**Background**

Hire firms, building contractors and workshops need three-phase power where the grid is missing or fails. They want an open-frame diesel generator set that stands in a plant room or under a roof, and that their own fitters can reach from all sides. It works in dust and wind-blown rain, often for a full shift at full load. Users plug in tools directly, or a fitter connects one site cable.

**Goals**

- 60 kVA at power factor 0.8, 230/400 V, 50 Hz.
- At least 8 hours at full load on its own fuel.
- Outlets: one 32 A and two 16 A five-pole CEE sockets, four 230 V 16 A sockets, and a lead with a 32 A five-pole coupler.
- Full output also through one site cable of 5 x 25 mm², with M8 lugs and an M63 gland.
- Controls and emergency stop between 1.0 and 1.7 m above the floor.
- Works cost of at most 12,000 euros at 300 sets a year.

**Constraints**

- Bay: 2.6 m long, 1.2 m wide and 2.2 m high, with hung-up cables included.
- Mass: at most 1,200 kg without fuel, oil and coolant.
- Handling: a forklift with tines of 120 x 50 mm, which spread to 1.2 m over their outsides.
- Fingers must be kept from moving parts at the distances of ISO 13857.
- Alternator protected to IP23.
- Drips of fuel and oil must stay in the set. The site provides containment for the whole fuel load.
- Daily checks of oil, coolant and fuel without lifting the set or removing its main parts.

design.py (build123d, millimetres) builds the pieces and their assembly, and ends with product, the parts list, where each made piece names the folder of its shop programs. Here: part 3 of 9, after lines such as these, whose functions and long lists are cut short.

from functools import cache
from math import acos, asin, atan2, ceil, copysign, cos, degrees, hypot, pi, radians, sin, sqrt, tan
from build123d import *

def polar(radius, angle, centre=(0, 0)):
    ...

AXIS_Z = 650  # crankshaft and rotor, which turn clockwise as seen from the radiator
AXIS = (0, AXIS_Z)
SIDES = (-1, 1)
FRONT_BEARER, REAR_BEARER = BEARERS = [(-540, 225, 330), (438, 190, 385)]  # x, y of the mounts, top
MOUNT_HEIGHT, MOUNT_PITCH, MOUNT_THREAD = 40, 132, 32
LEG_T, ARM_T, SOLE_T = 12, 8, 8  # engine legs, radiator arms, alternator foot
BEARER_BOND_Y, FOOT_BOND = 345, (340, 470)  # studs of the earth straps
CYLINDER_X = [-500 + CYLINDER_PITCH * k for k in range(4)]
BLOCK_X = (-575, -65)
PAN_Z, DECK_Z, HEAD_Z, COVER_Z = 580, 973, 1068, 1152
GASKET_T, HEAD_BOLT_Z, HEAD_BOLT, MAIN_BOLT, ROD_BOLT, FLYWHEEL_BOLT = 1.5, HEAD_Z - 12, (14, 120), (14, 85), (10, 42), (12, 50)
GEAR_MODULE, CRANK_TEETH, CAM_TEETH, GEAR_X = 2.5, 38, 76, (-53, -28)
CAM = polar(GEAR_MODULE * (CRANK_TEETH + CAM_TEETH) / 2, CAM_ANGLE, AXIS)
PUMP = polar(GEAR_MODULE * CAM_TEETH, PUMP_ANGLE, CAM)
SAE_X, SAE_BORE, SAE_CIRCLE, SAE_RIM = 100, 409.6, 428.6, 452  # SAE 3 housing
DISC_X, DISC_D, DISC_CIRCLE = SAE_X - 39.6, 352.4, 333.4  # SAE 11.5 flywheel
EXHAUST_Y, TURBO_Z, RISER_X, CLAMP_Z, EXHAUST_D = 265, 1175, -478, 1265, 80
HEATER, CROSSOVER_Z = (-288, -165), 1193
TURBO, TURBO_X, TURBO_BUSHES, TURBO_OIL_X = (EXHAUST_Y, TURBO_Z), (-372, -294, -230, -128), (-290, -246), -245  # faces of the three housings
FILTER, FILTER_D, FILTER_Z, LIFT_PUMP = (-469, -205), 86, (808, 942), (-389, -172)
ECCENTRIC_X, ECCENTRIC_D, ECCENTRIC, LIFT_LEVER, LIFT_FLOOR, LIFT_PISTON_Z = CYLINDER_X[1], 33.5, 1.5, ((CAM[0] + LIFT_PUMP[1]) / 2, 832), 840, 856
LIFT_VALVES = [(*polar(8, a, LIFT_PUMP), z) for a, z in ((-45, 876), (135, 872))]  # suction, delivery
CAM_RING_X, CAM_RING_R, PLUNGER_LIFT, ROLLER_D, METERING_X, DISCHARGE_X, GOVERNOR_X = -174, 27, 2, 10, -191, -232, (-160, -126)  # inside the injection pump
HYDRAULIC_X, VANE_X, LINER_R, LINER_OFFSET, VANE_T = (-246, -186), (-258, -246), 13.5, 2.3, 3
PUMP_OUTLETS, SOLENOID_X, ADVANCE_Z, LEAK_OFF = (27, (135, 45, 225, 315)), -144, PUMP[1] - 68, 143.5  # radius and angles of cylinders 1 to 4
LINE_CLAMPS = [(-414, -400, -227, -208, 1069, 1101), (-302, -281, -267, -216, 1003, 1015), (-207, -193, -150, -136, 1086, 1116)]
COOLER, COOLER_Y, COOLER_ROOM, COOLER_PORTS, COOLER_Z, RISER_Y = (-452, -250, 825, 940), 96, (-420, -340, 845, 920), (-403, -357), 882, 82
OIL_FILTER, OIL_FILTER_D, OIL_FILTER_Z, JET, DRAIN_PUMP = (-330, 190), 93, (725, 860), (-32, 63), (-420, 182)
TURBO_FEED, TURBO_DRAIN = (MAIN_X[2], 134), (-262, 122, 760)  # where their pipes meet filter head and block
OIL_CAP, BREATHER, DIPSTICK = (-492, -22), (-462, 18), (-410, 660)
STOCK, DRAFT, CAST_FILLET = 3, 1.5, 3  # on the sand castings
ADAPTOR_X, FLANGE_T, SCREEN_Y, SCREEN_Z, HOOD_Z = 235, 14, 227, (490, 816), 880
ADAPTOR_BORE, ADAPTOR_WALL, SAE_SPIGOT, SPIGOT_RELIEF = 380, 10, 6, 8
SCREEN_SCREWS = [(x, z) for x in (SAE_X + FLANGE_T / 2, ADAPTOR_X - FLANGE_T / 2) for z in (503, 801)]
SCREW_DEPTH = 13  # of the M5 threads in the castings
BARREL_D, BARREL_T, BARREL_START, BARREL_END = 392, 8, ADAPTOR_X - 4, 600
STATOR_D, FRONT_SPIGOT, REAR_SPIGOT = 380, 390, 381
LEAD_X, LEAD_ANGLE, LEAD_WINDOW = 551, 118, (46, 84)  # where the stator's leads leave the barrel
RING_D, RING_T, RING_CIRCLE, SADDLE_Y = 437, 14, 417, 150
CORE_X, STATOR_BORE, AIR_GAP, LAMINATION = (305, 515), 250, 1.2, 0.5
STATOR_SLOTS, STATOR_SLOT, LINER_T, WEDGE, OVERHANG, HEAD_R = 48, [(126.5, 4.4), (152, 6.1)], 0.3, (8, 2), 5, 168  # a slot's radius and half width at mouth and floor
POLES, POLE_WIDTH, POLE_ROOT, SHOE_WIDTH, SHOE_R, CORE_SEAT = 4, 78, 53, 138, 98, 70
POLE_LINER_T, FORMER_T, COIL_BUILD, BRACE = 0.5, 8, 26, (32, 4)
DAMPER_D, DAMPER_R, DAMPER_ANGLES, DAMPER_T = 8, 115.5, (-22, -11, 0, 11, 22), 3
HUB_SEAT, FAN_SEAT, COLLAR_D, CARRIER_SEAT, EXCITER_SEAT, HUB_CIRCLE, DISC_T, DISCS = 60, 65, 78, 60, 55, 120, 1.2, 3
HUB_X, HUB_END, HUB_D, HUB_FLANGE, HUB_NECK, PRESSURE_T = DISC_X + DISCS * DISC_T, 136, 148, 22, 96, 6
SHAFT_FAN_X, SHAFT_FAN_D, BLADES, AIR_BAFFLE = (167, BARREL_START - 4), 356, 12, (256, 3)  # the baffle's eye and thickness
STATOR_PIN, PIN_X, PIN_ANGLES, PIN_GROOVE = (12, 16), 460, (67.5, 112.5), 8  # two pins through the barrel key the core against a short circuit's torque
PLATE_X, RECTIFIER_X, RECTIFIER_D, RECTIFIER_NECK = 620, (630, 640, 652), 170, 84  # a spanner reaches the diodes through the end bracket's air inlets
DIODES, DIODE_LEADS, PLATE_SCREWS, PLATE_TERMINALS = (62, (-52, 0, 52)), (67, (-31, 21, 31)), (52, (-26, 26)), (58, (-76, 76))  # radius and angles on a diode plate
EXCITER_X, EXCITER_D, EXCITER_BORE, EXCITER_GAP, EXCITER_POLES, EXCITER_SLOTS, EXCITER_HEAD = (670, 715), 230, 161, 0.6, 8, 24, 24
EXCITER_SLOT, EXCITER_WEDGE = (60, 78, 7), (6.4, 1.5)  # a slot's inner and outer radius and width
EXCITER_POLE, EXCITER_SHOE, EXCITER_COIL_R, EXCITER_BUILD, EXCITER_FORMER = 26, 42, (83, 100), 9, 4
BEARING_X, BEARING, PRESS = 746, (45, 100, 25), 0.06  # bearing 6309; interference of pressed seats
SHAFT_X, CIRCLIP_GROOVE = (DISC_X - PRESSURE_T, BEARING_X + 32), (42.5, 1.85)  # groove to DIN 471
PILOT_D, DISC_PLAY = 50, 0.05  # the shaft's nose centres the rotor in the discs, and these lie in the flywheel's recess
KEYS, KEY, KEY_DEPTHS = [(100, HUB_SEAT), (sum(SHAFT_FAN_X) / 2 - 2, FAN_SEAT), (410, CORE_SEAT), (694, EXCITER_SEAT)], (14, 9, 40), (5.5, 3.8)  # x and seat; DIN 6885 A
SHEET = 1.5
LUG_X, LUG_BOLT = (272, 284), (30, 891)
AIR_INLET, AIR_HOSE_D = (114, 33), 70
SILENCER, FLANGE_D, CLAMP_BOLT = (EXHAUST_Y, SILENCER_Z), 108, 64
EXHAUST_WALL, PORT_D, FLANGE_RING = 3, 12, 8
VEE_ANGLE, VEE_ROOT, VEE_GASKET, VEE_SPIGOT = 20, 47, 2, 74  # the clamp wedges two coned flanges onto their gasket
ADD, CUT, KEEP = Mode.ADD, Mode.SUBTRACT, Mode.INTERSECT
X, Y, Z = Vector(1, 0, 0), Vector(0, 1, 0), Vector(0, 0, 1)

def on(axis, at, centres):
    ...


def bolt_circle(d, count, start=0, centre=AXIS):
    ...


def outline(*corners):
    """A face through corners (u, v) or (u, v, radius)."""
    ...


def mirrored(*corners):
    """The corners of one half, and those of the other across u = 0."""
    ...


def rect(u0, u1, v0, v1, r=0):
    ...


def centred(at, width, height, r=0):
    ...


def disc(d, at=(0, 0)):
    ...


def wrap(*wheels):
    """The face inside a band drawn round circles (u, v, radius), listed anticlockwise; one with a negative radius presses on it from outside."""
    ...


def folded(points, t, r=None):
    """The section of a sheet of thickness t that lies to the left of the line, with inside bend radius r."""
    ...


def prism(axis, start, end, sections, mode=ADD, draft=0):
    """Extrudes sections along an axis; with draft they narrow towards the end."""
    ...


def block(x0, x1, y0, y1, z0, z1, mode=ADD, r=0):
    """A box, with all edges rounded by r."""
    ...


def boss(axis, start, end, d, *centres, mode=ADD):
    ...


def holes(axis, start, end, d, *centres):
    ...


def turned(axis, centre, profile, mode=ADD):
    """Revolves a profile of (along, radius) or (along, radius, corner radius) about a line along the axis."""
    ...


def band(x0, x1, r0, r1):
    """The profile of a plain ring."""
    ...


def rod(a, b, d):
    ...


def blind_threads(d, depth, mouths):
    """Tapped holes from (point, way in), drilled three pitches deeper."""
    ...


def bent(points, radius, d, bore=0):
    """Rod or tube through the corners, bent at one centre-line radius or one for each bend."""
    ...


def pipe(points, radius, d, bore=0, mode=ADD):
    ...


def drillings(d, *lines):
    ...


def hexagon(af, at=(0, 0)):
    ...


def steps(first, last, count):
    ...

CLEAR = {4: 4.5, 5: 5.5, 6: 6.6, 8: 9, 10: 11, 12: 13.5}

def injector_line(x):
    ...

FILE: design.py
def cooler_plates():  # oil inside, coolant between them
    (x0, x1, z0, z1), ports, faces = COOLER_ROOM, [(x, COOLER_Z) for x in COOLER_PORTS], steps(COOLER_Y - 14, COOLER_Y + 10, 4)
    with BuildPart() as part:
        for t, d, mode in ((0, 16, ADD), (0.8, 10, CUT)):
            for y in faces:
                prism("Y", y + t, y + 5 - t, rect(x0 + 3 + t, x1 - 3 - t, z0 + 3 + t, z1 - 3 - t, 9), mode)
            boss("Y", faces[0] + t, COOLER_Y + 20, d, *ports, mode=mode)
    return part.part


def filter_ports(centre, seat, depth):
    """In a filter's head: the ring that feeds the can, and the outlet in its middle."""
    turned("Z", centre, band(seat, seat + 4, 27, 40), CUT)
    holes("Z", seat, seat + depth, 20, centre)


def filter_can(centre, d, z0, z1):
    element = filter_element(d, z0, z1)
    with BuildPart() as part:
        turned("Z", centre, [(z0, 0), (z0, d / 2, 10), (z1 - 6, d / 2), (z1 - 6, d / 2 + 1.5), (z1, d / 2 + 1.5), (z1, 10),
                             (z1 - 4, 10), (z1 - 4, d / 2 - 0.8), (z0 + 8, d / 2 - 0.8), (z0 + 0.8, d / 2 - 8), (z0 + 0.8, 0)])
        holes("Z", z1 - 4, z1, 7, *bolt_circle(66, 6, centre=centre))
        add(Pos(*centre) * element)
    return part.part


def filter_element(d, z0, z1):
    floor, top, r = z0 + 0.8, z1 - 10, d / 2 - 10
    with BuildPart() as part:
        prism("Z", floor, top, outline(*[polar(r - 1 - 12 * (k % 2), 10 * k) for k in range(36)]))
        for z in (floor, top - 2):
            boss("Z", z, z + 2, 2 * r)
        boss("Z", top, z1 - 4, 34)
        holes("Z", floor + 2, z1, 28)
    return part.part


def make_oil_filter():
    return filter_can(OIL_FILTER, OIL_FILTER_D, *OIL_FILTER_Z)


def make_fuel_filter():
    return filter_can(FILTER, FILTER_D, *FILTER_Z)


def make_filter_head():
    x, y = FILTER
    with BuildPart() as part:
        turned("Z", FILTER, [(942, 0), (942, 44), (962, 44), (962, 46), (968, 46), (976, 34), (976, 0)])
        block(x - 42, x + 42, y - 16, y + 16, 974, 998, r=6)
        block(x - 26, x + 26, y, y + 50, 985, 1008)
        prism("Z", 976, 1020, hexagon(19, (x, y - 24)))
        prism("Z", 968, 1004, hexagon(17, (x + 28, y - 16)))
        filter_ports(FILTER, FILTER_Z[1], 24)
        add([rod((x + 28, y - 16, 944), (x + 28, y - 16, 1004), 6), bent([(x, y, 958), (x, y - 24, 958), (x, y - 24, 1020)], 6, 6)], mode=CUT)
    return part.part


def make_lift_pump():
    (x, y), (suction, delivery) = LIFT_PUMP, (p[:2] for p in LIFT_VALVES)
    nipple = (x + 30, y - 30, 894)
    with BuildPart() as part:
        turned("Z", LIFT_PUMP, [(815, 0), (815, 15), (830, 17), (836, 30), (852, 30), (852, 33), (860, 33), (860, 28), (882, 26, 8), (882, 14), (905, 13), (905, 0)])
        block(x - 28, x + 28, y, -138, 820, 850)
        add(rod((x, y, 894), nipple, 8))
        turned("Z", LIFT_PUMP, [(819, 0), (819, 12), (LIFT_FLOOR, 12), (LIFT_FLOOR, 22), (868, 22), (868, 0)], CUT)
        block(ECCENTRIC_X - 5, ECCENTRIC_X + 4.5, y - 5, -138, LIFT_LEVER[1] - 7, LIFT_LEVER[1] + 7, CUT)
        holes("Z", LIFT_VALVES[1][2], LIFT_VALVES[0][2] + 1, 12, suction, delivery)
        add([bent([nipple, (*suction, 894), (*suction, 866)], 5, 6), bent([(*delivery, 866), (*delivery, 888), (x, y, 901), (x, y, 905)], 5, 6)], mode=CUT)
    return part.part


def make_lift_lever():
    y, z = LIFT_LEVER
    with BuildPart() as part:
        prism("X", ECCENTRIC_X - 4, ECCENTRIC_X + 4, wrap((LIFT_PUMP[1], z, 3), (CAM[0], z, 3)))
        boss("X", ECCENTRIC_X - 4, ECCENTRIC_X + 4, 8, (LIFT_PUMP[1], z), (CAM[0], z))
        boss("X", ECCENTRIC_X - 4.9, ECCENTRIC_X + 4.9, 13, LIFT_LEVER)
        holes("X", ECCENTRIC_X - 5, ECCENTRIC_X + 5, 6, LIFT_LEVER)
    return part.part


def make_lift_piston():  # the lever draws it down by its foot, the spring delivers
    foot, z = LIFT_LEVER[1] - 4, LIFT_PISTON_Z
    with BuildPart() as part:
        turned("Z", LIFT_PUMP, [(foot - 3, 0), (foot - 3, 11), (foot, 11), (foot, 3), (z, 3), (z, 21.97), (z + 8, 21.97), (z + 8, 0)])
    return part.part


def pump_outlets(centre=(0, 0)):
    return [polar(PUMP_OUTLETS[0], angle, centre) for angle in PUMP_OUTLETS[1]]


def make_injection_pump():
    y, z = PUMP
    union = [(-186, y - 10, z + 76), (-212, y - 58, z + 96), (-216, y - 58, z + 60)]  # for the return hose
    with BuildPart() as part:
        prism("X", -78, BLOCK_X[1], wrap(*[(*polar(52, a, PUMP), 14) for a in (80, 200, 320)]))
        prism("X", -86, -78, [hexagon(13, polar(54, a, PUMP)) for a in (80, 200, 320)])
        turned("X", PUMP, [(-57, 0), (-57, 25), (-70, 25), (-70, 36), (-110, 36), (-116, 46), (-140, 46), (-140, 42), (-205, 42), (-205, 47), (-222, 47), (-222, 38), (-262, 38, 4), (-262, 15), (-284, 15), (-284, 0)])
        block(-198, -104, y - 32, y + 32, z + 25, z + 92, r=12)  # governor cover
        turned("Y", (-148, z + 52), [(y, 0), (y, 26), (y - 40, 26), (y - 40, 12), (y - 50, 12), (y - 50, 0)])  # speed lever
        block(-240, -148, y - 46, y - 42, z + 44, z + 56)
        block(-196, -152, y - 24, y + 24, z - 70, z - 30)
        boss("Y", y - 46, y + 40, 36, (CAM_RING_X, ADVANCE_Z))
        prism("Y", y - 54, y - 46, hexagon(24, (CAM_RING_X, ADVANCE_Z)))
        turned("Z", (SOLENOID_X, y), [(z + 90, 0), (z + 90, 12), (z + 112, 12), (z + 112, 21), (z + 168, 21, 5), (z + 168, 8), (z + 180, 8), (z + 180, 0)])  # stop solenoid
        prism("Y", y - 50, y - 30, [hexagon(10, p) for p in ((-128, z), (-213, z), (-170, z - 12))])
        pipe(union, 8, 8)
        turned("X", PUMP, [(-57, 0), (-57, 11), (-118, 11), (-118, 36), (HYDRAULIC_X[1], 36), (HYDRAULIC_X[1], 34), (VANE_X[1], 34), (VANE_X[1], 20), (VANE_X[0], 20), (VANE_X[0], 0)], CUT)
        prism("X", -194, -108, rect(y - 27, y + 27, z + 29, z + 85, 8), CUT)
        add([bent(union, 8, 5), bent([(-284, y, z), (-270, y, z), (VANE_X[0] + 1, y + 13, z + 4)], 6, 6), rod((-280, y - 10, z), (VANE_X[0], y - 10, z), 6), rod((-264, y - 10, z), (-273, y, z), 3),  # inlet and regulator
             *[rod((-262, *p), (VANE_X[1], *p), 2) for p in pump_outlets(PUMP)], rod((-120, y + 20, z + 70), (-120, y + 32, z + 70), 3),
             rod((CAM_RING_X, y - 40, ADVANCE_Z), (CAM_RING_X, y + 34, ADVANCE_Z), 24), rod((CAM_RING_X, y, ADVANCE_Z), (CAM_RING_X, y, z), 16),
             rod((SOLENOID_X, y, z + 80), (SOLENOID_X, y, z + 162), 10)], mode=CUT)
    return part.part


def in_pump(angle=0, x=0, radius=0):
    """A place inside the injection pump, whose parts are drawn round the origin's x."""
    return Pos(x, *PUMP) * Rot(angle, 0, 0) * Pos(0, 0, radius)


def make_pump_rotor():  # charges through four ports, and discharges through one
    x = CAM_RING_X
    with BuildPart() as part:
        boss("X", VANE_X[0] + 0.1, GEAR_X[1], 21.94)
        boss("X", HYDRAULIC_X[1] + 0.1, GOVERNOR_X[0], 46)
        turned("X", (0, 0), [(GOVERNOR_X[0] + u, r) for u, r in ((0, 0), (0, 31), (24, 34), (24, 32), (4, 29), (4, 0))])  # cage of the flyweights
        prism("X", x - 8.1, x + 8.1, [rect(-7, 7, s * 11.5, s * 25) for s in SIDES], CUT)
        prism("X", *VANE_X, [Rot(0, 0, 90 * k) * rect(3.5, 12, -VANE_T / 2 - 0.03, VANE_T / 2 + 0.03) for k in range(4)], CUT)
        holes("Z", -12, 12, 8, (x, 0))
        holes("X", DISCHARGE_X - 2, x, 4)
        drillings(2.5, *[((at, 0, 0), (at, *polar(12, angle))) for at, angles in ((METERING_X, PUMP_OUTLETS[1]), (DISCHARGE_X, PUMP_OUTLETS[1][:1])) for angle in angles])
    return part.part


def make_cam_ring():  # with the pin that the advance piston turns it by
    with BuildPart() as part:
        boss("X", -8, 8, 72)
        boss("Z", ADVANCE_Z - PUMP[1] - 4, 0, 8)
        prism("X", -8, 8, disc(2 * CAM_RING_R) - [disc(28, p) for p in bolt_circle(2 * (CAM_RING_R - PLUNGER_LIFT) + 28, 4, centre=(0, 0))], CUT)
    return part.part


def roller_radius():
    return CAM_RING_R - PLUNGER_LIFT - ROLLER_D / 2


@cache
def make_roller_shoe():
    with BuildPart() as part:
        prism("X", -8, 8, rect(-6.97, 6.97, 12, roller_radius()) - disc(ROLLER_D, (0, roller_radius())))
    return part.part


def make_hydraulic_head():  # leads fuel from the vanes past the metering valve to the rotor, and from there to the outlets
    with BuildPart() as part:
        turned("X", (0, 0), band(*HYDRAULIC_X, 11, 34))
        add([bent([(HYDRAULIC_X[0], *p), (DISCHARGE_X, *p), (DISCHARGE_X, p[0] / 3, p[1] / 3)], 3, 2) for p in pump_outlets()], mode=CUT)
        holes("Z", 18, 34, 6, (METERING_X, 0))
        drillings(3, ((METERING_X, 0, 0), (METERING_X, 0, 18)), ((HYDRAULIC_X[0] - 1, -13, 5), (METERING_X, 0, 23)))
    return part.part


def make_metering_valve():
    with BuildPart() as part:
        boss("Z", 18, 48, 6)
        prism("Z", 46, 48, wrap((0, 0, 2.5), (0, 12, 2.5)))
        block(-3, 0.5, -1.5, 1.5, 18, 25, CUT)
    return part.part


def make_vane_liner():
    with BuildPart() as part:
        prism("X", *VANE_X, disc(40) - disc(2 * LINER_R, (0, LINER_OFFSET)))
    return part.part


def vane_reach(angle):
    """From the rotor's axis to the middle of a vane's round tip."""
    return LINER_OFFSET * cos(radians(angle)) + sqrt((LINER_R - VANE_T / 2) ** 2 - (LINER_OFFSET * sin(radians(angle))) ** 2)


@cache
def make_vane():
    with BuildPart() as part:
        prism("X", VANE_X[0] + 0.1, VANE_X[1] - 0.1, disc(VANE_T) + rect(-VANE_T / 2, VANE_T / 2, -6, 0))
    return part.part


def make_advance_piston():
    with BuildPart() as part:
        boss("Y", -16, 34, 24)
        holes("Z", -4, 12, 8)
    return part.part


@cache
def make_flyweight():  # tips outward on its heel, and lifts the sleeve with its toe
    x = GOVERNOR_X[0] + 4
    with BuildPart() as part:
        prism("Y", -7, 7, outline((x, 12), (x + 4, 12), (x + 4, 17), (x + 24, 17), (x + 24, 28), (x, 28)))
    return part.part


def make_governor_arm():  # its fork lies on the sleeve, its link turns the metering valve, its tab is pressed by the stop solenoid
    x = GOVERNOR_X[1] + 0.1
    with BuildPart() as part:
        prism("X", x, x + 3, outline(*mirrored((16, -4), (16, 52), (6, 78))) - disc(24))
        boss("Y", -27, 27, 5, (x + 1.5, 40))
        block(SOLENOID_X - 6, x, -6, 6, 75, 78)
        block(METERING_X - 2, x, 10, 14, 48, 50)
    return part.part


@cache
def make_injector():
    with BuildPart() as part:
        turned("Z", (0, 0), [(0, 0), (0, 3.5), (80 - GASKET_T, 3.5), (80 - GASKET_T, 8), (80, 8), (80, 8.5), (140, 8.5), (140, 6), (152, 6), (152, 0)])  # with its sealing washer
        prism("Z", 122, 136, hexagon(22))
        turned("Z", (0, 0), [(0, 0), (0, 0.4), (2, 0.4), (4, 2), (90, 2), (90, 4), (118, 4), (118, 0)], CUT)  # needle's bore and spring chamber
        add([bent([(0, 0, 152), (0, 0, 138), (0, 6, 122), (0, 6, 86), (0, 0, 83)], 2, 2), bent([(0, -3, 117), (0, -3, LEAK_OFF), (0, -7, LEAK_OFF)], 1.5, 1.5)], mode=CUT)
    return part.part


@cache
def make_nozzle_needle():
    with BuildPart() as part:
        turned("Z", (0, 0), [(2, 0), (2, 0.4), (3, 1.2), (85, 1.2), (86, 2), (90.5, 2), (90.5, 3.8), (93, 3.8), (93, 0)])
    return part.part


def make_leak_off_pipe():  # a banjo on each injector, and back to the pump's housing
    banjos, way, (y, z) = [foot + way * LEAK_OFF for foot, way in map(injector_line, CYLINDER_X)], injector_line(0)[1], PUMP
    route = [banjos[0], (-76, banjos[0].Y, banjos[0].Z), (-76, -135, 1080), (-76, -140, z + 70), (-120, -150, z + 70), (-120, y + 32, z + 70)]
    with BuildPart() as part:
        pipe(route, 12, 5)
        add([rod(p - way * 3.5, p + way * 3.5, 19) for p in banjos])
        drillings(12, *[(p - way * 4, p + way * 4) for p in banjos])
        drillings(15, *[(p - way * 2, p + way * 2) for p in banjos])
        pipe(route, 12, 3, mode=CUT)
    return part.part


def injection_route(k):
    y, z = pump_outlets(PUMP)[k]
    foot, way = injector_line(CYLINDER_X[k])
    route = [[(-300, y, z), (-300, y, 1052), (-440, -218, 1104), (-568, -150, 1104), (-568, 58, 1104), (-535, 75, 1150)],
             [(-288, y, z), (-288, -222, 985), (-288, -222, 1036), (-440, -218, 1090), (-440, 58, 1090), (-415, 75, 1150)],
             [(-312, y, z), (-312, -250, 940), (-284, -244, 1050), (-200, -215, 1110), (-200, 58, 1110), (-225, 75, 1146)],
             [(-326, y, z), (-326, -266, z), (-310, -266, 970), (-272, -256, 1040), (-200, -215, 1092), (-200, 58, 1092), (-175, 75, 1146)]][k]
    return [(-262, y, z), *route, foot + way * 185, foot + way * 152]

def injection_line(k):
    route, (_, way) = injection_route(k), injector_line(CYLINDER_X[k])
    with BuildPart() as part:
        pipe(route, 12, 6, 2)
        add([Solid.extrude(Plane(origin=at, z_dir=out) * (hexagon(14) - disc(5)), out * 11) for at, out in ((route[0], -X), (route[-1], way))])  # union nuts
    return part.part


def make_injection_lines():  # clamped to each other against shaking
    lines = [injection_line(k) for k in range(4)]
    with BuildPart() as part:
        for corners in LINE_CLAMPS:
            block(*corners, r=2)
        add([bent(injection_route(k), 12, 4) for k in range(4)], mode=CUT)
        add(lines)
    return part.part


def make_fuel_pipe(to_pump):
    x, y = FILTER
    route = [(x, y - 24, 1020), (x, y - 24, 1036), (-345, y - 24, 1030), (-340, PUMP[0], PUMP[1]), (-284, *PUMP)] if to_pump else [(x + 28, y - 16, 1004), (x + 28, y - 16, 1020), (-404, y - 16, 1020), (-400, y - 14, 960), (*LIFT_PUMP, 930), (*LIFT_PUMP, 905)]
    with BuildPart() as part:
        pipe(route, 10, 8, 6)
    return part.part


def make_dipstick():
    x, z = DIPSTICK
    with BuildPart() as part:
        pipe([(x, -156, z), (x, -190, z), (x - 6, -238, z + 14)], 30, 12)
        prism("Y", -258, -232, wrap((x - 14, z + 22, 15), (x + 12, z + 12, 7)))
        boss("Y", -156, -140, 8, DIPSTICK)
        pipe([(x, -140, z), (x, -127, z), (x, -127, 570), (x, -90, 510), (x, -85, 400)], 10, 3)
    return part.part


def make_intake_heater():
    x, y = HEATER
    with BuildPart() as part:
        prism("Z", HEAD_Z, 1128, rect(x - 38, x + 38, y - 36, y + 36, 5))
        for z in (HEAD_Z, 1120):
            prism("Z", z, z + 8, rect(x - 43, x + 43, y - 42, y + 42, 6))
        prism("Z", HEAD_Z, 1128, [rect(u - 2, u + 2, y - 41, y + 41) for u in steps(x - 30, x + 30, 6)])
        holes("Z", HEAD_Z, 1128, 54, HEATER)
    return part.part


def make_crossover():
    x, y = HEATER
    route = [(x, y, 1128), (x, y, CROSSOVER_Z), (x + 8, -30, CROSSOVER_Z), (-197, 110, CROSSOVER_Z), (-197, 180, CROSSOVER_Z)]
    a, b = Vector(route[2]), Vector(route[3])
    flank = Plane(origin=(a + b) / 2, x_dir=b - a, z_dir=(b - a).cross(Z))
    with BuildPart() as part:
        extrude(flank * rect(-47, 47, -18, 18, 6), amount=42)  # ribs on the flank
        extrude([flank * rect(u - 13, u + 13, -14, 14, 4) for u in (-30, 0, 30)], amount=42, mode=CUT)
        pipe(route, [52, 80, 80], 76)
        prism("Z", 1128, 1138, rect(x - 43, x + 43, y - 42, y + 42, 6))
        pipe(route, [52, 80, 80], 58, mode=CUT)
    return part.part


def make_exhaust_manifold():
    riser = [(-325, 145, 1020), (-325, EXHAUST_Y, 1020), (-325, EXHAUST_Y, 1095)]
    ports = [(x + 28, 1020) for x in CYLINDER_X]
    with BuildPart() as part:
        prism("X", -498, -86, rect(122, 182, 988, 1052, 20))
        prism("Y", 100, 112, [rect(x - 24, x + 24, z - 36, z + 36, 14) for x, z in ports])
        boss("Y", 100, 145, 42, *ports)
        pipe(riser, 45, 56)
        prism("Z", 1083, 1095, rect(-365, -285, EXHAUST_Y - 45, EXHAUST_Y + 45, 10))
        prism("X", -490, -94, rect(128, 176, 994, 1046, 15), CUT)
        holes("Y", 100, 145, 30, *ports)
        pipe(riser, 45, 44, mode=CUT)
    return part.part


def make_turbine_housing():
    x0, x1 = TURBO_X[:2]
    with BuildPart() as part:
        turned("X", TURBO, [(x0, 0), (x0, 46), (x0 + 16, 46), (x0 + 16, 64, 16), (x1, 64, 22), (x1, 0)])
        prism("Z", 1095, 1107, rect(-365, -285, EXHAUST_Y - 45, EXHAUST_Y + 45, 10))
        boss("Z", 1107, 1140, 56, (-325, EXHAUST_Y))
        turned("X", TURBO, [(x0, 0), (x0, 34), (x1 - 34, 25), (x1 - 24, 25), (x1 - 15, 33), (x1 - 15, 38), (x1 - 54, 38), (x1 - 54, 49), (x1 - 45, 58), (x1 - 18, 58), (x1 - 6, 46),
                            (x1 - 6, 33), (x1, 33), (x1, 0)], CUT)  # volute, nozzle and outlet
        holes("Z", 1095, TURBO_Z - 44, 40, (-325, EXHAUST_Y))
    return part.part


def make_bearing_housing():  # oil comes in from above over both bushes, and leaves below
    (x0, x1), (y, z), middle, oil_pipes = TURBO_X[1:3], TURBO, TURBO_DRAIN[0], [turbo_feed(), turbo_drain()]
    with BuildPart() as part:
        turned("X", TURBO, [(x0, 0), (x0, 40), (x0 + 6, 40), (x0 + 6, 30), (x1 - 6, 30), (x1 - 6, 44), (x1, 44), (x1, 0)])
        block(middle - 14, x1 - 6, y - 14, y + 14, z - 32, z + 32)
        turned("X", TURBO, [(x0, 0), (x0, 5.1), (TURBO_BUSHES[0], 5.1), (TURBO_BUSHES[0], 8), (TURBO_BUSHES[1] + 12, 8), (TURBO_BUSHES[1] + 12, 5.1), (x1, 5.1), (x1, 0)], CUT)
        holes("Z", z - 32, z, 12, (middle, y))
        holes("Z", z + 20, z + 32, 5, (TURBO_OIL_X, y))
        drillings(3, *[((TURBO_OIL_X, y, z + 23), (x + 6, y, z + 6)) for x in TURBO_BUSHES])
        for x in TURBO_BUSHES:  # in one with its bushes and oil pipes
            turned("X", TURBO, band(x, x + 12, 5, 8))
        add(oil_pipes)
    return part.part


def make_compressor_housing():
    x0, x1 = TURBO_X[2:]
    with BuildPart() as part:
        turned("X", TURBO, [(x0, 0), (x0, 70, 22), (x0 + 64, 70, 26), (x0 + 64, AIR_HOSE_D / 2), (x1, AIR_HOSE_D / 2), (x1, 0)])
        boss("Y", 180, EXHAUST_Y, 60, (-197, CROSSOVER_Z))
        turned("X", TURBO, [(x1, 0), (x1, 31), (x0 + 34, 25), (x0 + 24, 25), (x0 + 12, 33), (x0 + 12, 42), (x0 + 58, 42), (x0 + 58, 50), (x0 + 43, 65), (x0 + 19, 65), (x0 + 6, 52),
                            (x0 + 6, 33), (x0, 33), (x0, 0)], CUT)  # inlet, diffuser and volute
        holes("Y", 180, EXHAUST_Y - 44, 46, (-197, CROSSOVER_Z))
    return part.part


def turbo_wheel(back, way):
    """Its back lies 1 off that face of the bearing housing."""
    blade = outline(*[(back + way * u, r) for u, r in ((2, 6), (2, 31), (11, 31), (23, 24), (32, 24), (32, 6))])
    turned("X", TURBO, [(back + way * u, *rest) for u, *rest in ((1, 0), (1, 32), (4, 32), (12, 10, 14), (34, 8), (34, 0))])
    add([Pos(0, *TURBO) * Rot(40 * k, 0, 0) * Solid.extrude(Pos(0, 0, -0.6) * blade, Z * 1.2) for k in range(9)])


def make_turbine_wheel():  # welded to its shaft
    with BuildPart() as part:
        turbo_wheel(TURBO_X[1], -1)
        boss("X", TURBO_X[1] - 1, TURBO_X[1] - 0.1, 16, TURBO)
        boss("X", TURBO_X[1] - 1, TURBO_X[2] + 34, 9.94, TURBO)
        prism("X", TURBO_X[2] + 34, TURBO_X[2] + 41, hexagon(13, TURBO))
    return part.part


def make_compressor_wheel():
    with BuildPart() as part:
        turbo_wheel(TURBO_X[2], 1)
        boss("X", TURBO_X[2] + 0.1, TURBO_X[2] + 1, 16, TURBO)
        holes("X", *TURBO_X[2:], 9.94, TURBO)
    return part.part


def turbo_feed():
    x, (y, z) = TURBO_OIL_X, TURBO
    with BuildPart() as part:
        pipe([(*TURBO_FEED, OIL_FILTER_Z[1] + 40), (*TURBO_FEED, 960), (-284, 200, 972), (x, 200, z - 30), (x, 200, z + 58), (x, y, z + 58), (x, y, z + 32)], 16, 8, 5)
        prism("Z", z + 32, z + 41, hexagon(14, (x, y)) - disc(7, (x, y)))
    return part.part


def turbo_drain():
    x, y, z = TURBO_DRAIN
    with BuildPart() as part:
        pipe([(x, EXHAUST_Y, TURBO_Z - 32), (x, EXHAUST_Y, 1015), (x, y + 16, 935), (x, y + 16, z), TURBO_DRAIN], [30, 30, 14], 16, 13)
    return part.part


def vee_flank(r):
    """Height of a coned flange's back over the joint's middle, and that radius."""
    return (VEE_GASKET / 2 + FLANGE_RING - (r - VEE_ROOT) * tan(radians(VEE_ANGLE)), r)


def vee_flange(bore):
    return [(VEE_GASKET / 2, bore / 2), (VEE_GASKET / 2, FLANGE_D / 2), vee_flank(FLANGE_D / 2), vee_flank(VEE_ROOT), (VEE_GASKET / 2 + FLANGE_RING, bore / 2)]


def make_exhaust_elbow():
    riser, face, bore = (RISER_X, EXHAUST_Y), CLAMP_Z - VEE_GASKET / 2, EXHAUST_D - 10
    route = [(TURBO_X[0], *TURBO), (RISER_X, *TURBO), (*riser, face)]
    with BuildPart() as part:
        pipe(route, 76, EXHAUST_D)
        boss("X", TURBO_X[0] - 12, TURBO_X[0], 104, TURBO)
        turbo_clamp()
        turned("Z", riser, [(CLAMP_Z - h, r) for h, r in vee_flange(0)])
        pipe(route, 76, bore, mode=CUT)
        turned("Z", riser, band(face, face + VEE_GASKET + 4, bore / 2, VEE_SPIGOT / 2 - 0.15))
    return part.part


def turbo_clamp():
    x, (y, z) = TURBO_X[0], TURBO
    turned("X", TURBO, [(x - 14, 47), (x - 14, 52.5), (x - 12.5, 54), (x + 0.5, 54), (x + 2, 52.5), (x + 2, 47), (x, 47), (x, 52), (x - 12, 52), (x - 12, 47)])
    prism("Y", y - 18, y + 18, wrap((x - 6, z + 64, 7), (x - 6, z + 58, 5)))
    prism("Y", y - 23, y - 18, hexagon(10, (x - 6, z + 64)))


def lifting_eye():
    with BuildPart() as part:
        prism("X", BLOCK_X[1], BLOCK_X[1] + 8, outline((-30, 1000, 6), (50, 1000, 6), (40, 1105, 26), (-20, 1105, 26)) - disc(32, (10, 1078)))
        prism("X", BLOCK_X[1] + 8, BLOCK_X[1] + 15, [hexagon(16, (y, 1022)) for y in (-10, 30)])
    return part.part


# ---------------------------------------------------------------- Alternator


def about_axis(angle):
    """Turns a part drawn round the origin's x about the shaft line."""
    return Pos(0, *AXIS) * Rot(angle, 0, 0)


def spokes(face, count, start=0):
    return [Pos(*AXIS) * Rot(0, 0, start + 360 * k / count) * face for k in range(count)]


def keyway(x0, x1, seat):
    block(x0, x1, -KEY[0] / 2, KEY[0] / 2, AXIS_Z, AXIS_Z + seat / 2 + KEY_DEPTHS[1], CUT)


def radial(x, radius, angle):
    """A point at that radius from the shaft line, and the way outward."""
    return Vector(x, *polar(radius, angle, AXIS)), Vector(0, *polar(1, angle))


def radial_window(x, angle, size, corner, radius, reach):
    """An opening of that size at the radius, whose sides point at the shaft line."""
    return Solid.make_loft([(about_axis(angle - 90) * Pos(x, 0, r) * centred((0, 0), size[0], size[1] * r / radius, corner)).outer_wire() for r in reach], ruled=True)


def machined(blank, cuts):
    add(blank)
    for cut in cuts.values():
        turned("X", AXIS, cut, CUT)


def ring_bolts():
    return bolt_circle(RING_CIRCLE, 8, 22.5)


def hub_bolts():
    return bolt_circle(HUB_CIRCLE, 8, 22.5)


def disc_bolts():
    return bolt_circle(DISC_CIRCLE, 8, 22.5)


def sae_bolts():
    return bolt_circle(SAE_CIRCLE, 12, 15)


def hood_line(y, z):
    return [(y, SCREEN_Z[1] + z), (110, HOOD_Z + z)]


def adaptor_casting():
    x0, x1, bore, web = SAE_X + FLANGE_T + STOCK, ADAPTOR_X - FLANGE_T, ADAPTOR_BORE / 2, ADAPTOR_BORE / 2 + ADAPTOR_WALL
    flange = disc(SAE_RIM, AXIS) + outline(*mirrored((SCREEN_Y, SCREEN_Z[0], 4), *[(*p, 6) for p in hood_line(SCREEN_Y, 0)]))
    face, nose, spigot = SAE_X - STOCK, SAE_X - SAE_SPIGOT - STOCK, SAE_BORE / 2 + STOCK
    with BuildPart() as part:
        turned("X", AXIS, [(x0 - 1, bore), (x0 - 1, web + 4), (x0, web + 4), (x0, web, CAST_FILLET), (x1, web, CAST_FILLET), (x1, web + 4), (x1 + 1, web + 4), (x1 + 1, bore)])
        add([radial_window((x0 + x1) / 2, a, (x1 - x0, 240), 12, 100, (100, 210)) for a in (0, 180)], mode=CUT)  # air outlets
        prism("X", x0, face, flange, draft=DRAFT)
        prism("X", x1, ADAPTOR_X + STOCK, flange, draft=DRAFT)
        turned("X", AXIS, [(nose, 0), (nose, spigot, 1), (face, spigot + 1, CAST_FILLET), (face, spigot + 5), (face + 1, spigot + 5), (face + 1, 0)])
        turned("X", AXIS, [(nose, 0), (nose, bore + SPIGOT_RELIEF), (SAE_X + 3, bore + SPIGOT_RELIEF - 0.5, 8), (x0 - 2, bore - 1), (x0 - 2, 0)], CUT)
        holes("X", nose, ADAPTOR_X + STOCK, ADAPTOR_BORE, AXIS)
    return part.part


def adaptor_cuts(leave=0):
    nose, spigot, seat, recess, rim = SAE_X - SAE_SPIGOT, SAE_BORE / 2 - 0.05, SAE_X + FLANGE_T, FRONT_SPIGOT / 2, 300
    return {"SAE 3 spigot and face": [(nose - 10, 0), (nose, 0), (nose, spigot - 1), (nose + 1, spigot), (SAE_X, spigot), (SAE_X, rim), (nose - 10, rim)],
            "bolt seats": band(seat, seat + 10, ADAPTOR_BORE / 2 + ADAPTOR_WALL + CAST_FILLET - 0.5, rim),
            "barrel recess and face": [(BARREL_START - 0.5, 0), (BARREL_START - 0.5, recess - leave), (ADAPTOR_X - 1, recess - leave), (ADAPTOR_X, recess + 1), (ADAPTOR_X, rim), (ADAPTOR_X + 10, rim), (ADAPTOR_X + 10, 0)]}


def screen_threads():
    return [(p, Y * -s) for s in SIDES for p in on("Y", s * SCREEN_Y, SCREEN_SCREWS)]


def make_adaptor():
    casting = adaptor_casting()
    with BuildPart() as part:
        machined(casting, adaptor_cuts())
        holes("X", SAE_X, SAE_X + FLANGE_T, CLEAR[10], *sae_bolts())
        holes("X", ADAPTOR_X - FLANGE_T, ADAPTOR_X, 10, *ring_bolts())
        blind_threads(5, SCREW_DEPTH, screen_threads())
    return part.part


@cache
def make_outlet_screen():
    middle, half, (z0, z1) = (SAE_X + ADAPTOR_X) / 2, (ADAPTOR_X - SAE_X) / 2, SCREEN_Z
    with BuildPart() as part:
        prism("X", -half, half, folded([(-130, z0), (-SCREEN_Y, z0), (-SCREEN_Y, z1 - 4)], SHEET))
        for s in SIDES:
            block(s * (half - 22), s * half, -165, 0, z0 - 5, z0 + 5, CUT)
        rows = [z + 33 * k for z in (516, 662) for k in range(4)]
        prism("Y", -SCREEN_Y - SHEET, -SCREEN_Y, [rect(x - 4, x + 4, z, z + 29) for x in steps(-46, 46, 9) for z in rows], CUT)
        holes("Y", -SCREEN_Y - SHEET, -SCREEN_Y, CLEAR[5], *[(x - middle, z) for x, z in SCREEN_SCREWS])
    return part.part


def make_drip_hood():
    with BuildPart() as part:
        prism("X", SAE_X, ADAPTOR_X, folded(mirrored((SCREEN_Y + SHEET, 792), *hood_line(SCREEN_Y + SHEET, 0.5))[::-1], SHEET, 3))
        holes("Y", -250, 250, CLEAR[5], *SCREEN_SCREWS)
    return part.part


def lead_window(grow=0):
    return radial_window(LEAD_X, LEAD_ANGLE, [size + 2 * grow for size in LEAD_WINDOW], 12 + grow, (BARREL_D - BARREL_T) / 2, (HEAD_R, BARREL_D / 2 + 5))


def barrel_cuts(leave=0):
    spigot, seat, relief = FRONT_SPIGOT / 2 - 0.05, STATOR_D / 2, REAR_SPIGOT / 2
    return {"front spigot": [(BARREL_START - 5, 0), (BARREL_START, 0), (BARREL_START, spigot - 1), (BARREL_START + 1, spigot), (ADAPTOR_X, spigot), (ADAPTOR_X, RING_D / 2), (BARREL_START - 5, RING_D / 2)],
            "stator seat and rear recess": [(CORE_X[0], 0), (CORE_X[0], seat - leave), (CORE_X[1] - 6 * leave, seat - leave), (CORE_X[1] + 3, relief), (BARREL_END - 1, relief - leave),
                                            (BARREL_END, relief + 1), (BARREL_END, RING_D / 2), (BARREL_END + 5, RING_D / 2), (BARREL_END + 5, 0)]}


def stator_pins():
    return [radial(PIN_X, STATOR_D / 2 - PIN_GROOVE + 0.5, a) for a in PIN_ANGLES]


def make_barrel():
    with BuildPart() as part:
        turned("X", AXIS, band(BARREL_START, BARREL_END, BARREL_D / 2 - BARREL_T, BARREL_D / 2))
        for cut in barrel_cuts().values():
            turned("X", AXIS, cut, CUT)
        add(lead_window(), mode=CUT)
        drillings(STATOR_PIN[0], *[(at, at + out * STATOR_PIN[1]) for at, out in stator_pins()])
    return part.part


def make_air_baffle():  # parts the fan's eye from its rim, so that it draws its air through the windings
    eye, t = AIR_BAFFLE
    with BuildPart() as part:
        prism("X", BARREL_START, BARREL_START + t, disc(BARREL_D - 2 * BARREL_T, AXIS) - disc(eye, AXIS))
    return part.part


def make_lead_grommet():
    with BuildPart() as part:
        turned("X", AXIS, band(CORE_X[1], BARREL_END, REAR_SPIGOT / 2 - 2, BARREL_D / 2 + 2))
        with BuildPart(mode=CUT):
            turned("X", AXIS, band(CORE_X[1], BARREL_END, REAR_SPIGOT / 2, BARREL_D / 2))
            add(lead_window(), mode=CUT)
        add(lead_window(3), mode=KEEP)
        add(lead_window(-2), mode=CUT)
    return part.part


def barrel_ring(hole):
    with BuildPart() as part:
        boss("X", 0, RING_T, RING_D, AXIS)
        holes("X", 0, RING_T, BARREL_D, AXIS)
        holes("X", 0, RING_T, hole, *ring_bolts())
    return part.part


def make_front_ring():
    return barrel_ring(CLEAR[10])


def make_rear_ring():
    return barrel_ring(10)


def make_alternator_foot(drilled=True):
    sole, y = REAR_BEARER[2] + MOUNT_HEIGHT + SOLE_T, SADDLE_Y
    with BuildPart() as part:
        prism("X", 292, 584, folded(mirrored((y, AXIS_Z - sqrt((BARREL_D / 2) ** 2 - (y - SOLE_T) ** 2)), (y, sole))[::-1], SOLE_T, 12))
        if drilled:
            holes("Y", y - SOLE_T, y, CLEAR[8], FOOT_BOND)
    return part.part


def make_sole_plate():
    x, y, top = REAR_BEARER
    with BuildPart() as part:
        prism("Z", top + MOUNT_HEIGHT, top + MOUNT_HEIGHT + SOLE_T, outline(*[(x + u, v, 15) for u, v in mirrored((50, -y - 28), (146, -165), (146, 165), (50, y + 28))]))
        holes("Z", top, AXIS_Z, CLEAR[12], (x, -y), (x, y))
    return part.part


def make_lifting_lug():
    with BuildPart() as part:
        prism("X", *LUG_X, outline((-62, 820), (62, 820), (54, 908, 16), (-56, 908, 26)) - disc(BARREL_D, AXIS))
        holes("X", *LUG_X, 30, (-22, 874))
        holes("X", *LUG_X, CLEAR[8], LUG_BOLT)
    return part.part


def slots(count, inner, width, depth):
    return spokes(rect(inner, inner + depth, -width / 2, width / 2), count)


def slot_line(inset=0, mouth=0):
    """Corners of a stator slot, anticlockwise; the teeth between the slots are parallel."""
    (r0, w0), (r1, w1) = STATOR_SLOT
    side = [(r, w0 + (w1 - w0) * (r - r0) / (r1 - r0) - inset) for r in (r0 + mouth, r1 - inset)]
    return [(r, -w) for r, w in side] + side[::-1]


def slot_faces(inset=0, mouth=0):
    return spokes(outline(*[(*p, (1.5 - inset) * (k in (1, 2))) for k, p in enumerate(slot_line(inset, mouth))]), STATOR_SLOTS)


def make_stator_core(stock=0):
    with BuildPart() as part:
        boss("X", *CORE_X, STATOR_D + PRESS + 2 * stock, AXIS)
        prism("X", *CORE_X, [duct - disc(STATOR_D - 14, AXIS) for duct in spokes(rect(160, 200, -52, 52), 8)], CUT)  # air ducts under the barrel
        prism("X", *CORE_X, [spokes(centred((STATOR_D / 2, 0), 2 * PIN_GROOVE, STATOR_PIN[0] + 0.2, 1), 1, a)[0] for a in PIN_ANGLES], CUT)
        holes("X", *CORE_X, STATOR_BORE, AXIS)
        prism("X", *CORE_X, slot_faces(), CUT)
        prism("X", *CORE_X, slots(STATOR_SLOTS, STATOR_BORE / 2 - 1, 3, 4), CUT)
    return part.part


@cache
def make_slot_liner():
    with BuildPart() as part:
        prism("X", CORE_X[0] - OVERHANG, CORE_X[1] + OVERHANG, folded(slot_line(), LINER_T, 1.5 - LINER_T))
    return part.part


@cache
def make_slot_wedge():
    with BuildPart() as part:
        prism("X", CORE_X[0] - OVERHANG, CORE_X[1] + OVERHANG, centred((0, 0), *WEDGE))
    return part.part


def slot_winding(span, bars, inner, outer, head):
    x0, x1 = span
    with BuildPart() as part:
        prism("X", x0 - 14, x1 + 14, bars)
        for x, s in ((x0, -1), (x1, 1)):  # end turns, pressed to shape
            turned("X", AXIS, [(x + s * a, r) for a, r in ((6, inner), (6, outer), (head - 6, outer), (head, outer - 6), (head, inner + 6), (head - 6, inner))])
    return part.part


def make_stator_winding():  # 14 conductors a slot in two paths, 56 turns a phase, and 12 thin turns that feed the regulator at 48 V
    return slot_winding(CORE_X, slot_faces(LINER_T, WEDGE[1] + 0.3), STATOR_SLOT[0][0] + WEDGE[1] + 0.1, HEAD_R, 56)


def shaft_seats():
    """From, to and diameter of each step of the shaft."""
    marks = [(SHAFT_X[0], PILOT_D - 0.02), (HUB_X + 2, HUB_SEAT + PRESS), (HUB_END, FAN_SEAT + PRESS), (SHAFT_FAN_X[1], COLLAR_D), (CORE_X[0], CORE_SEAT + PRESS), (CORE_X[1] + 5, 66), (RECTIFIER_X[0], CARRIER_SEAT + PRESS),
             (EXCITER_X[0], EXCITER_SEAT + PRESS), (BEARING_X, BEARING[0] + 0.02), (SHAFT_X[1], 0)]
    return [(a, b, d) for (a, d), (b, _) in zip(marks, marks[1:])]


def shaft_profile(stock=0):
    """Each seat has a lead-in on the side away from the collar; stock is left on those that are ground."""
    profile, (groove, width), clip = [], CIRCLIP_GROOVE, BEARING_X + BEARING[2]
    for a, b, d in shaft_seats():
        r = d / 2 + stock * (d != round(d))
        lead = 2 + 4 * (r - d / 2)
        profile += [(a, d / 2 - 0.5), (a + lead, r)] if b <= SHAFT_FAN_X[1] else [(a, r)]
        profile += [(clip, r), (clip, groove / 2), (clip + width, groove / 2), (clip + width, r)] * (a == BEARING_X)
        profile += [(b - lead, r), (b, d / 2 - 0.5)] if a >= CORE_X[0] else [(b, r)]
    return profile


def key_outline(x=0):
    reach = (KEY[2] - KEY[0]) / 2
    return wrap((x - reach, 0, KEY[0] / 2), (x + reach, 0, KEY[0] / 2))


def make_rotor_shaft():
    with BuildPart() as part:
        turned("X", AXIS, [(SHAFT_X[0], 0), *shaft_profile(), (SHAFT_X[1], 0)])
        for x, seat in KEYS:
            prism("Z", AXIS_Z + seat / 2 - KEY_DEPTHS[0], AXIS_Z + 50, key_outline(x), CUT)
    return part.part


@cache
def make_key():
    with BuildPart() as part:
        prism("Z", -KEY_DEPTHS[0], KEY[1] - KEY_DEPTHS[0], key_outline())
    return part.part


def make_circlip():
    with BuildPart() as part:
        prism("Z", 0, 1.75, disc(50, (0, -1)) + centred((0, 24), 16, 8, 3))
        prism("Z", 0, 1.75, disc(CIRCLIP_GROOVE[0]) + rect(-1.5, 1.5, 0, 30), CUT)
        holes("Z", 0, 1.75, 2.5, (-4.8, 24.5), (4.8, 24.5))
    return part.part


def damper_places():
    return [polar(DAMPER_R, 360 * k / POLES + a, AXIS) for k in range(POLES) for a in DAMPER_ANGLES]


def pole_cross(x0, x1, d, bore):
    pole = outline(*mirrored((POLE_WIDTH / 2, 0), (POLE_WIDTH / 2, SHOE_R, 1), (SHOE_WIDTH / 2, SHOE_R), (SHOE_WIDTH / 2, 130)))
    prism("X", x0, x1, centred(AXIS, 2 * POLE_ROOT, 2 * POLE_ROOT))
    for section in spokes(pole, POLES):
        prism("X", x0, x1, section)
    boss("X", x0, x1, d, AXIS, mode=KEEP)
    holes("X", x0, x1, bore, AXIS)
    holes("X", x0, x1, DAMPER_D + 0.1, *damper_places())


def make_rotor_core(stock=0):
    with BuildPart() as part:
        pole_cross(*CORE_X, STATOR_BORE - 2 * AIR_GAP, CORE_SEAT - 2 * stock)
        keyway(*CORE_X, CORE_SEAT)
    return part.part


@cache
def make_damper_plate():  # joins the damper bars into a cage
    with BuildPart() as part:
        pole_cross(0, DAMPER_T, STATOR_BORE - 2 * AIR_GAP - 1, COLLAR_D + 2)
    return part.part


@cache
def make_pole_liner():
    with BuildPart() as part:
        half = (CORE_X[1] - CORE_X[0]) / 2 + DAMPER_T
        prism("X", -half, half, folded([(COIL_BUILD, SHOE_R), (0, SHOE_R), (0, POLE_ROOT), (12, POLE_ROOT)], POLE_LINER_T))
    return part.part


@cache
def make_coil_former():  # rounds the pole's end for the wire
    with BuildPart() as part:
        prism("Z", POLE_ROOT, SHOE_R, centred((0, 0), FORMER_T, POLE_WIDTH + 2 * POLE_LINER_T, 3))
    return part.part


def pole_coil(span, width, layers, corner=3):
    x0, x1 = span
    with BuildPart() as part:
        for inner, outer, build in layers:
            prism("Z", inner, outer, rect(x0 - build, x1 + build, -width / 2 - build, width / 2 + build, build + corner))
        prism("Z", 0, 200, rect(x0, x1, -width / 2, width / 2, corner), CUT)
    return part.part


@cache
def make_field_coil():
    return pole_coil([x + s * (DAMPER_T + FORMER_T) for x, s in zip(CORE_X, SIDES)], POLE_WIDTH + 2 * POLE_LINER_T, [(POLE_ROOT + 1, 68, 13), (68, SHOE_R - 1, COIL_BUILD)])


@cache
def make_coil_brace():  # lies under two pole tips and holds their coils' sides at speed
    leg, wall = BRACE
    with BuildPart() as part:
        prism("X", *CORE_X, outline((0, 0), (leg, 0), (leg, wall), (wall, wall), (wall, leg), (0, leg)))
    return part.part


def hub_profile():
    """Outside of the coupling hub, from the discs to the shaft's shoulder."""
    back, r, neck = HUB_X + HUB_FLANGE, HUB_D / 2, HUB_NECK / 2
    return [(HUB_X, r - 1), (HUB_X + 1, r), (back - 1, r), (back, r - 1), (back, neck, 4), (HUB_END - 1, neck), (HUB_END, neck - 1)]


def bore_profile(x0, x1, d):
    """A bore with a chamfer at each mouth."""
    return [(x1, d / 2 + 1), (x1 - 1, d / 2), (x0 + 1, d / 2), (x0, d / 2 + 1)]


def make_coupling_hub():
    with BuildPart() as part:
        turned("X", AXIS, hub_profile() + bore_profile(HUB_X, HUB_END, HUB_SEAT))
        holes("X", HUB_X, HUB_X + HUB_FLANGE, 12, *hub_bolts())
        keyway(HUB_X, HUB_END, HUB_SEAT)
    return part.part


@cache
def make_coupling_disc(stock=0):  # SAE 11.5 disc
    with BuildPart() as part:
        boss("X", 0, DISC_T, DISC_D - DISC_PLAY + 2 * stock, AXIS)
        holes("X", 0, DISC_T, PILOT_D - 2 * stock, AXIS)
        holes("X", 0, DISC_T, CLEAR[10], *disc_bolts())
        holes("X", 0, DISC_T, 12.2, *hub_bolts())
    return part.part


def make_pressure_plate():
    with BuildPart() as part:
        boss("X", DISC_X - PRESSURE_T, DISC_X, HUB_D, AXIS)
        holes("X", DISC_X - PRESSURE_T, DISC_X, PILOT_D + 1, AXIS)
        holes("X", DISC_X - PRESSURE_T, DISC_X, CLEAR[12], *hub_bolts())
    return part.part


def fan_casting():
    (x0, x1), r = SHAFT_FAN_X, SHAFT_FAN_D / 2
    back = x0 + 8
    with BuildPart() as part:
        turned("X", AXIS, [(x0 - STOCK, 0), (x0 - STOCK, r + STOCK + 0.5), (back, r + STOCK), (back, 0)])
        prism("X", back, x1, spokes(rect(105, r - 5, -4, 4, 3), BLADES), draft=DRAFT)
        fillet([edge for wire in part.faces().filter_by(Plane.YZ).filter_by_position(Axis.X, back - 1, back + 1)[0].inner_wires() for edge in wire.edges()], CAST_FILLET)
        turned("X", AXIS, [(back - 1, 0), (back - 1, 62), (back, 62), (back, 50, 10), (x1 + STOCK, 48), (x1 + STOCK, 0)])
        holes("X", x0 - STOCK, x1 + STOCK, FAN_SEAT - 2 * STOCK, AXIS)
    return part.part


def fan_cuts():
    (x0, x1), r = SHAFT_FAN_X, SHAFT_FAN_D / 2
    return {"back and rim": [(x0 - 10, 0), (x0, 0), (x0, r), (x0 + 20, r), (x0 + 20, r + 10), (x0 - 10, r + 10)],
            "hub face": band(x1, x1 + 10, 0, 60),
            "bore": [*bore_profile(x0, x1, FAN_SEAT), (x0, 0), (x1, 0)]}


def make_shaft_fan():
    casting = fan_casting()
    with BuildPart() as part:
        machined(casting, fan_cuts())
        keyway(*SHAFT_FAN_X, FAN_SEAT)
    return part.part


def exciter_slot(inset=0, mouth=0):
    """Corners of a slot in the exciter's rotor, anticlockwise from its mouth."""
    inner, outer, width = EXCITER_SLOT
    side = [(outer - mouth, width / 2 - inset), (inner + inset, width / 2 - inset)]
    return side + [(r, -w) for r, w in side[::-1]]


def exciter_slots(inset=0, mouth=0):
    return spokes(outline(*[(*p, (1.5 - inset) * (k in (1, 2))) for k, p in enumerate(exciter_slot(inset, mouth))]), EXCITER_SLOTS)


@cache
def make_exciter_liner():
    with BuildPart() as part:
        prism("X", EXCITER_X[0] - OVERHANG, EXCITER_X[1] + OVERHANG, folded(exciter_slot(), LINER_T, 1.5 - LINER_T))
    return part.part


@cache
def make_exciter_wedge():
    with BuildPart() as part:
        prism("X", EXCITER_X[0] - OVERHANG, EXCITER_X[1] + OVERHANG, centred((0, 0), *EXCITER_WEDGE))
    return part.part


def make_exciter_rotor(stock=0):
    with BuildPart() as part:
        boss("X", *EXCITER_X, EXCITER_BORE - 2 * EXCITER_GAP, AXIS)
        prism("X", *EXCITER_X, exciter_slots(), CUT)
        prism("X", *EXCITER_X, slots(EXCITER_SLOTS, 77, 2.5, 5), CUT)
        holes("X", *EXCITER_X, EXCITER_SEAT - 2 * stock, AXIS)
        keyway(*EXCITER_X, EXCITER_SEAT)
    return part.part


def make_exciter_winding():
    return slot_winding(EXCITER_X, exciter_slots(LINER_T, EXCITER_WEDGE[1] + 0.3), 54, EXCITER_SLOT[1] - EXCITER_WEDGE[1] - 0.1, EXCITER_HEAD)


def make_exciter_stator(stock=0):
    with BuildPart() as part:
        boss("X", *EXCITER_X, EXCITER_D + PRESS + 2 * stock, AXIS)
        holes("X", *EXCITER_X, EXCITER_D - 24, AXIS)
        prism("X", *EXCITER_X, spokes(outline(*mirrored((EXCITER_SHOE / 2, 70), (EXCITER_SHOE / 2, EXCITER_COIL_R[0]), (EXCITER_POLE / 2, EXCITER_COIL_R[0]), (EXCITER_POLE / 2, 106))), EXCITER_POLES))
        holes("X", *EXCITER_X, EXCITER_BORE, AXIS)
    return part.part


@cache
def make_exciter_pole_liner():
    (inner, outer), half = EXCITER_COIL_R, (EXCITER_X[1] - EXCITER_X[0]) / 2
    with BuildPart() as part:
        prism("X", -half, half, folded([(EXCITER_BUILD + 2, outer), (0, outer), (0, inner), (EXCITER_BUILD + 2, inner)], POLE_LINER_T))
    return part.part


@cache
def make_exciter_former():
    with BuildPart() as part:
        prism("Z", *EXCITER_COIL_R, centred((0, 0), EXCITER_FORMER, EXCITER_POLE + 2 * POLE_LINER_T, 1.5))
    return part.part


@cache
def make_exciter_coil():
    inner, outer = EXCITER_COIL_R
    return pole_coil([x + s * EXCITER_FORMER for x, s in zip(EXCITER_X, SIDES)], EXCITER_POLE + 2 * POLE_LINER_T, [(inner + 1, outer - 1, EXCITER_BUILD)], 1.5)


def on_plates(pattern, plates=(90, 270), centre=AXIS):
    """A pattern on the plus plate, then on the minus plate."""
    return [polar(pattern[0], plate + a, centre) for plate in plates for a in pattern[1]]


def carrier_profile():
    x0, x1, x2 = RECTIFIER_X
    return [(x0, RECTIFIER_D / 2), (x1, RECTIFIER_D / 2), (x1, RECTIFIER_NECK / 2, 2), (x2, RECTIFIER_NECK / 2)]


def make_rectifier_carrier():
    x0, x1, x2 = RECTIFIER_X
    with BuildPart() as part:
        turned("X", AXIS, carrier_profile() + bore_profile(x0, x2, CARRIER_SEAT))
        holes("X", x0, x1, 5, *on_plates(PLATE_SCREWS))
        holes("X", x0, x1, 5, *on_plates(DIODE_LEADS))
    return part.part


def diode_plate_blank():
    with BuildPart() as part:
        prism("X", PLATE_X, RECTIFIER_X[0], (disc(RECTIFIER_D - 10) - disc(RECTIFIER_NECK)) & rect(-90, 90, 6, 90))
    return part.part


@cache
def make_diode_plate():
    blank = diode_plate_blank()
    with BuildPart() as part:
        add(blank)
        for d, pattern in ((6, DIODES), (7, DIODE_LEADS), (CLEAR[5], PLATE_SCREWS), (5, PLATE_TERMINALS)):
            holes("X", PLATE_X, RECTIFIER_X[0], d, *on_plates(pattern, [90], (0, 0)))
    return part.part


@cache
def make_diode():
    with BuildPart() as part:
        turned("Z", (0, 0), [(-9, 0), (-9, 3), (0, 3), (0, 7), (11, 7), (11, 2), (24, 2), (24, 0)])
        prism("Z", 0, 4, hexagon(17))
    return part.part


def make_varistor():  # bridges the two diode plates
    tags, body = on_plates(PLATE_TERMINALS)[::3], (70, AXIS_Z)
    with BuildPart() as part:
        boss("X", PLATE_X - 7, PLATE_X, 22, body)
        for tag in tags:
            prism("X", PLATE_X - 1, PLATE_X, wrap((*tag, 5), (*body, 3)))
        holes("X", PLATE_X - 1, PLATE_X, 5.3, *tags)
    return part.part


def make_bearing_seal():  # keeps the floating outer ring from creeping
    with BuildPart() as part:
        Torus(51.25, 1.5)
    return part.part


def rear_panel_bolts():
    return [polar(190, a, AXIS) for a in (12, 60, 120, 168)]
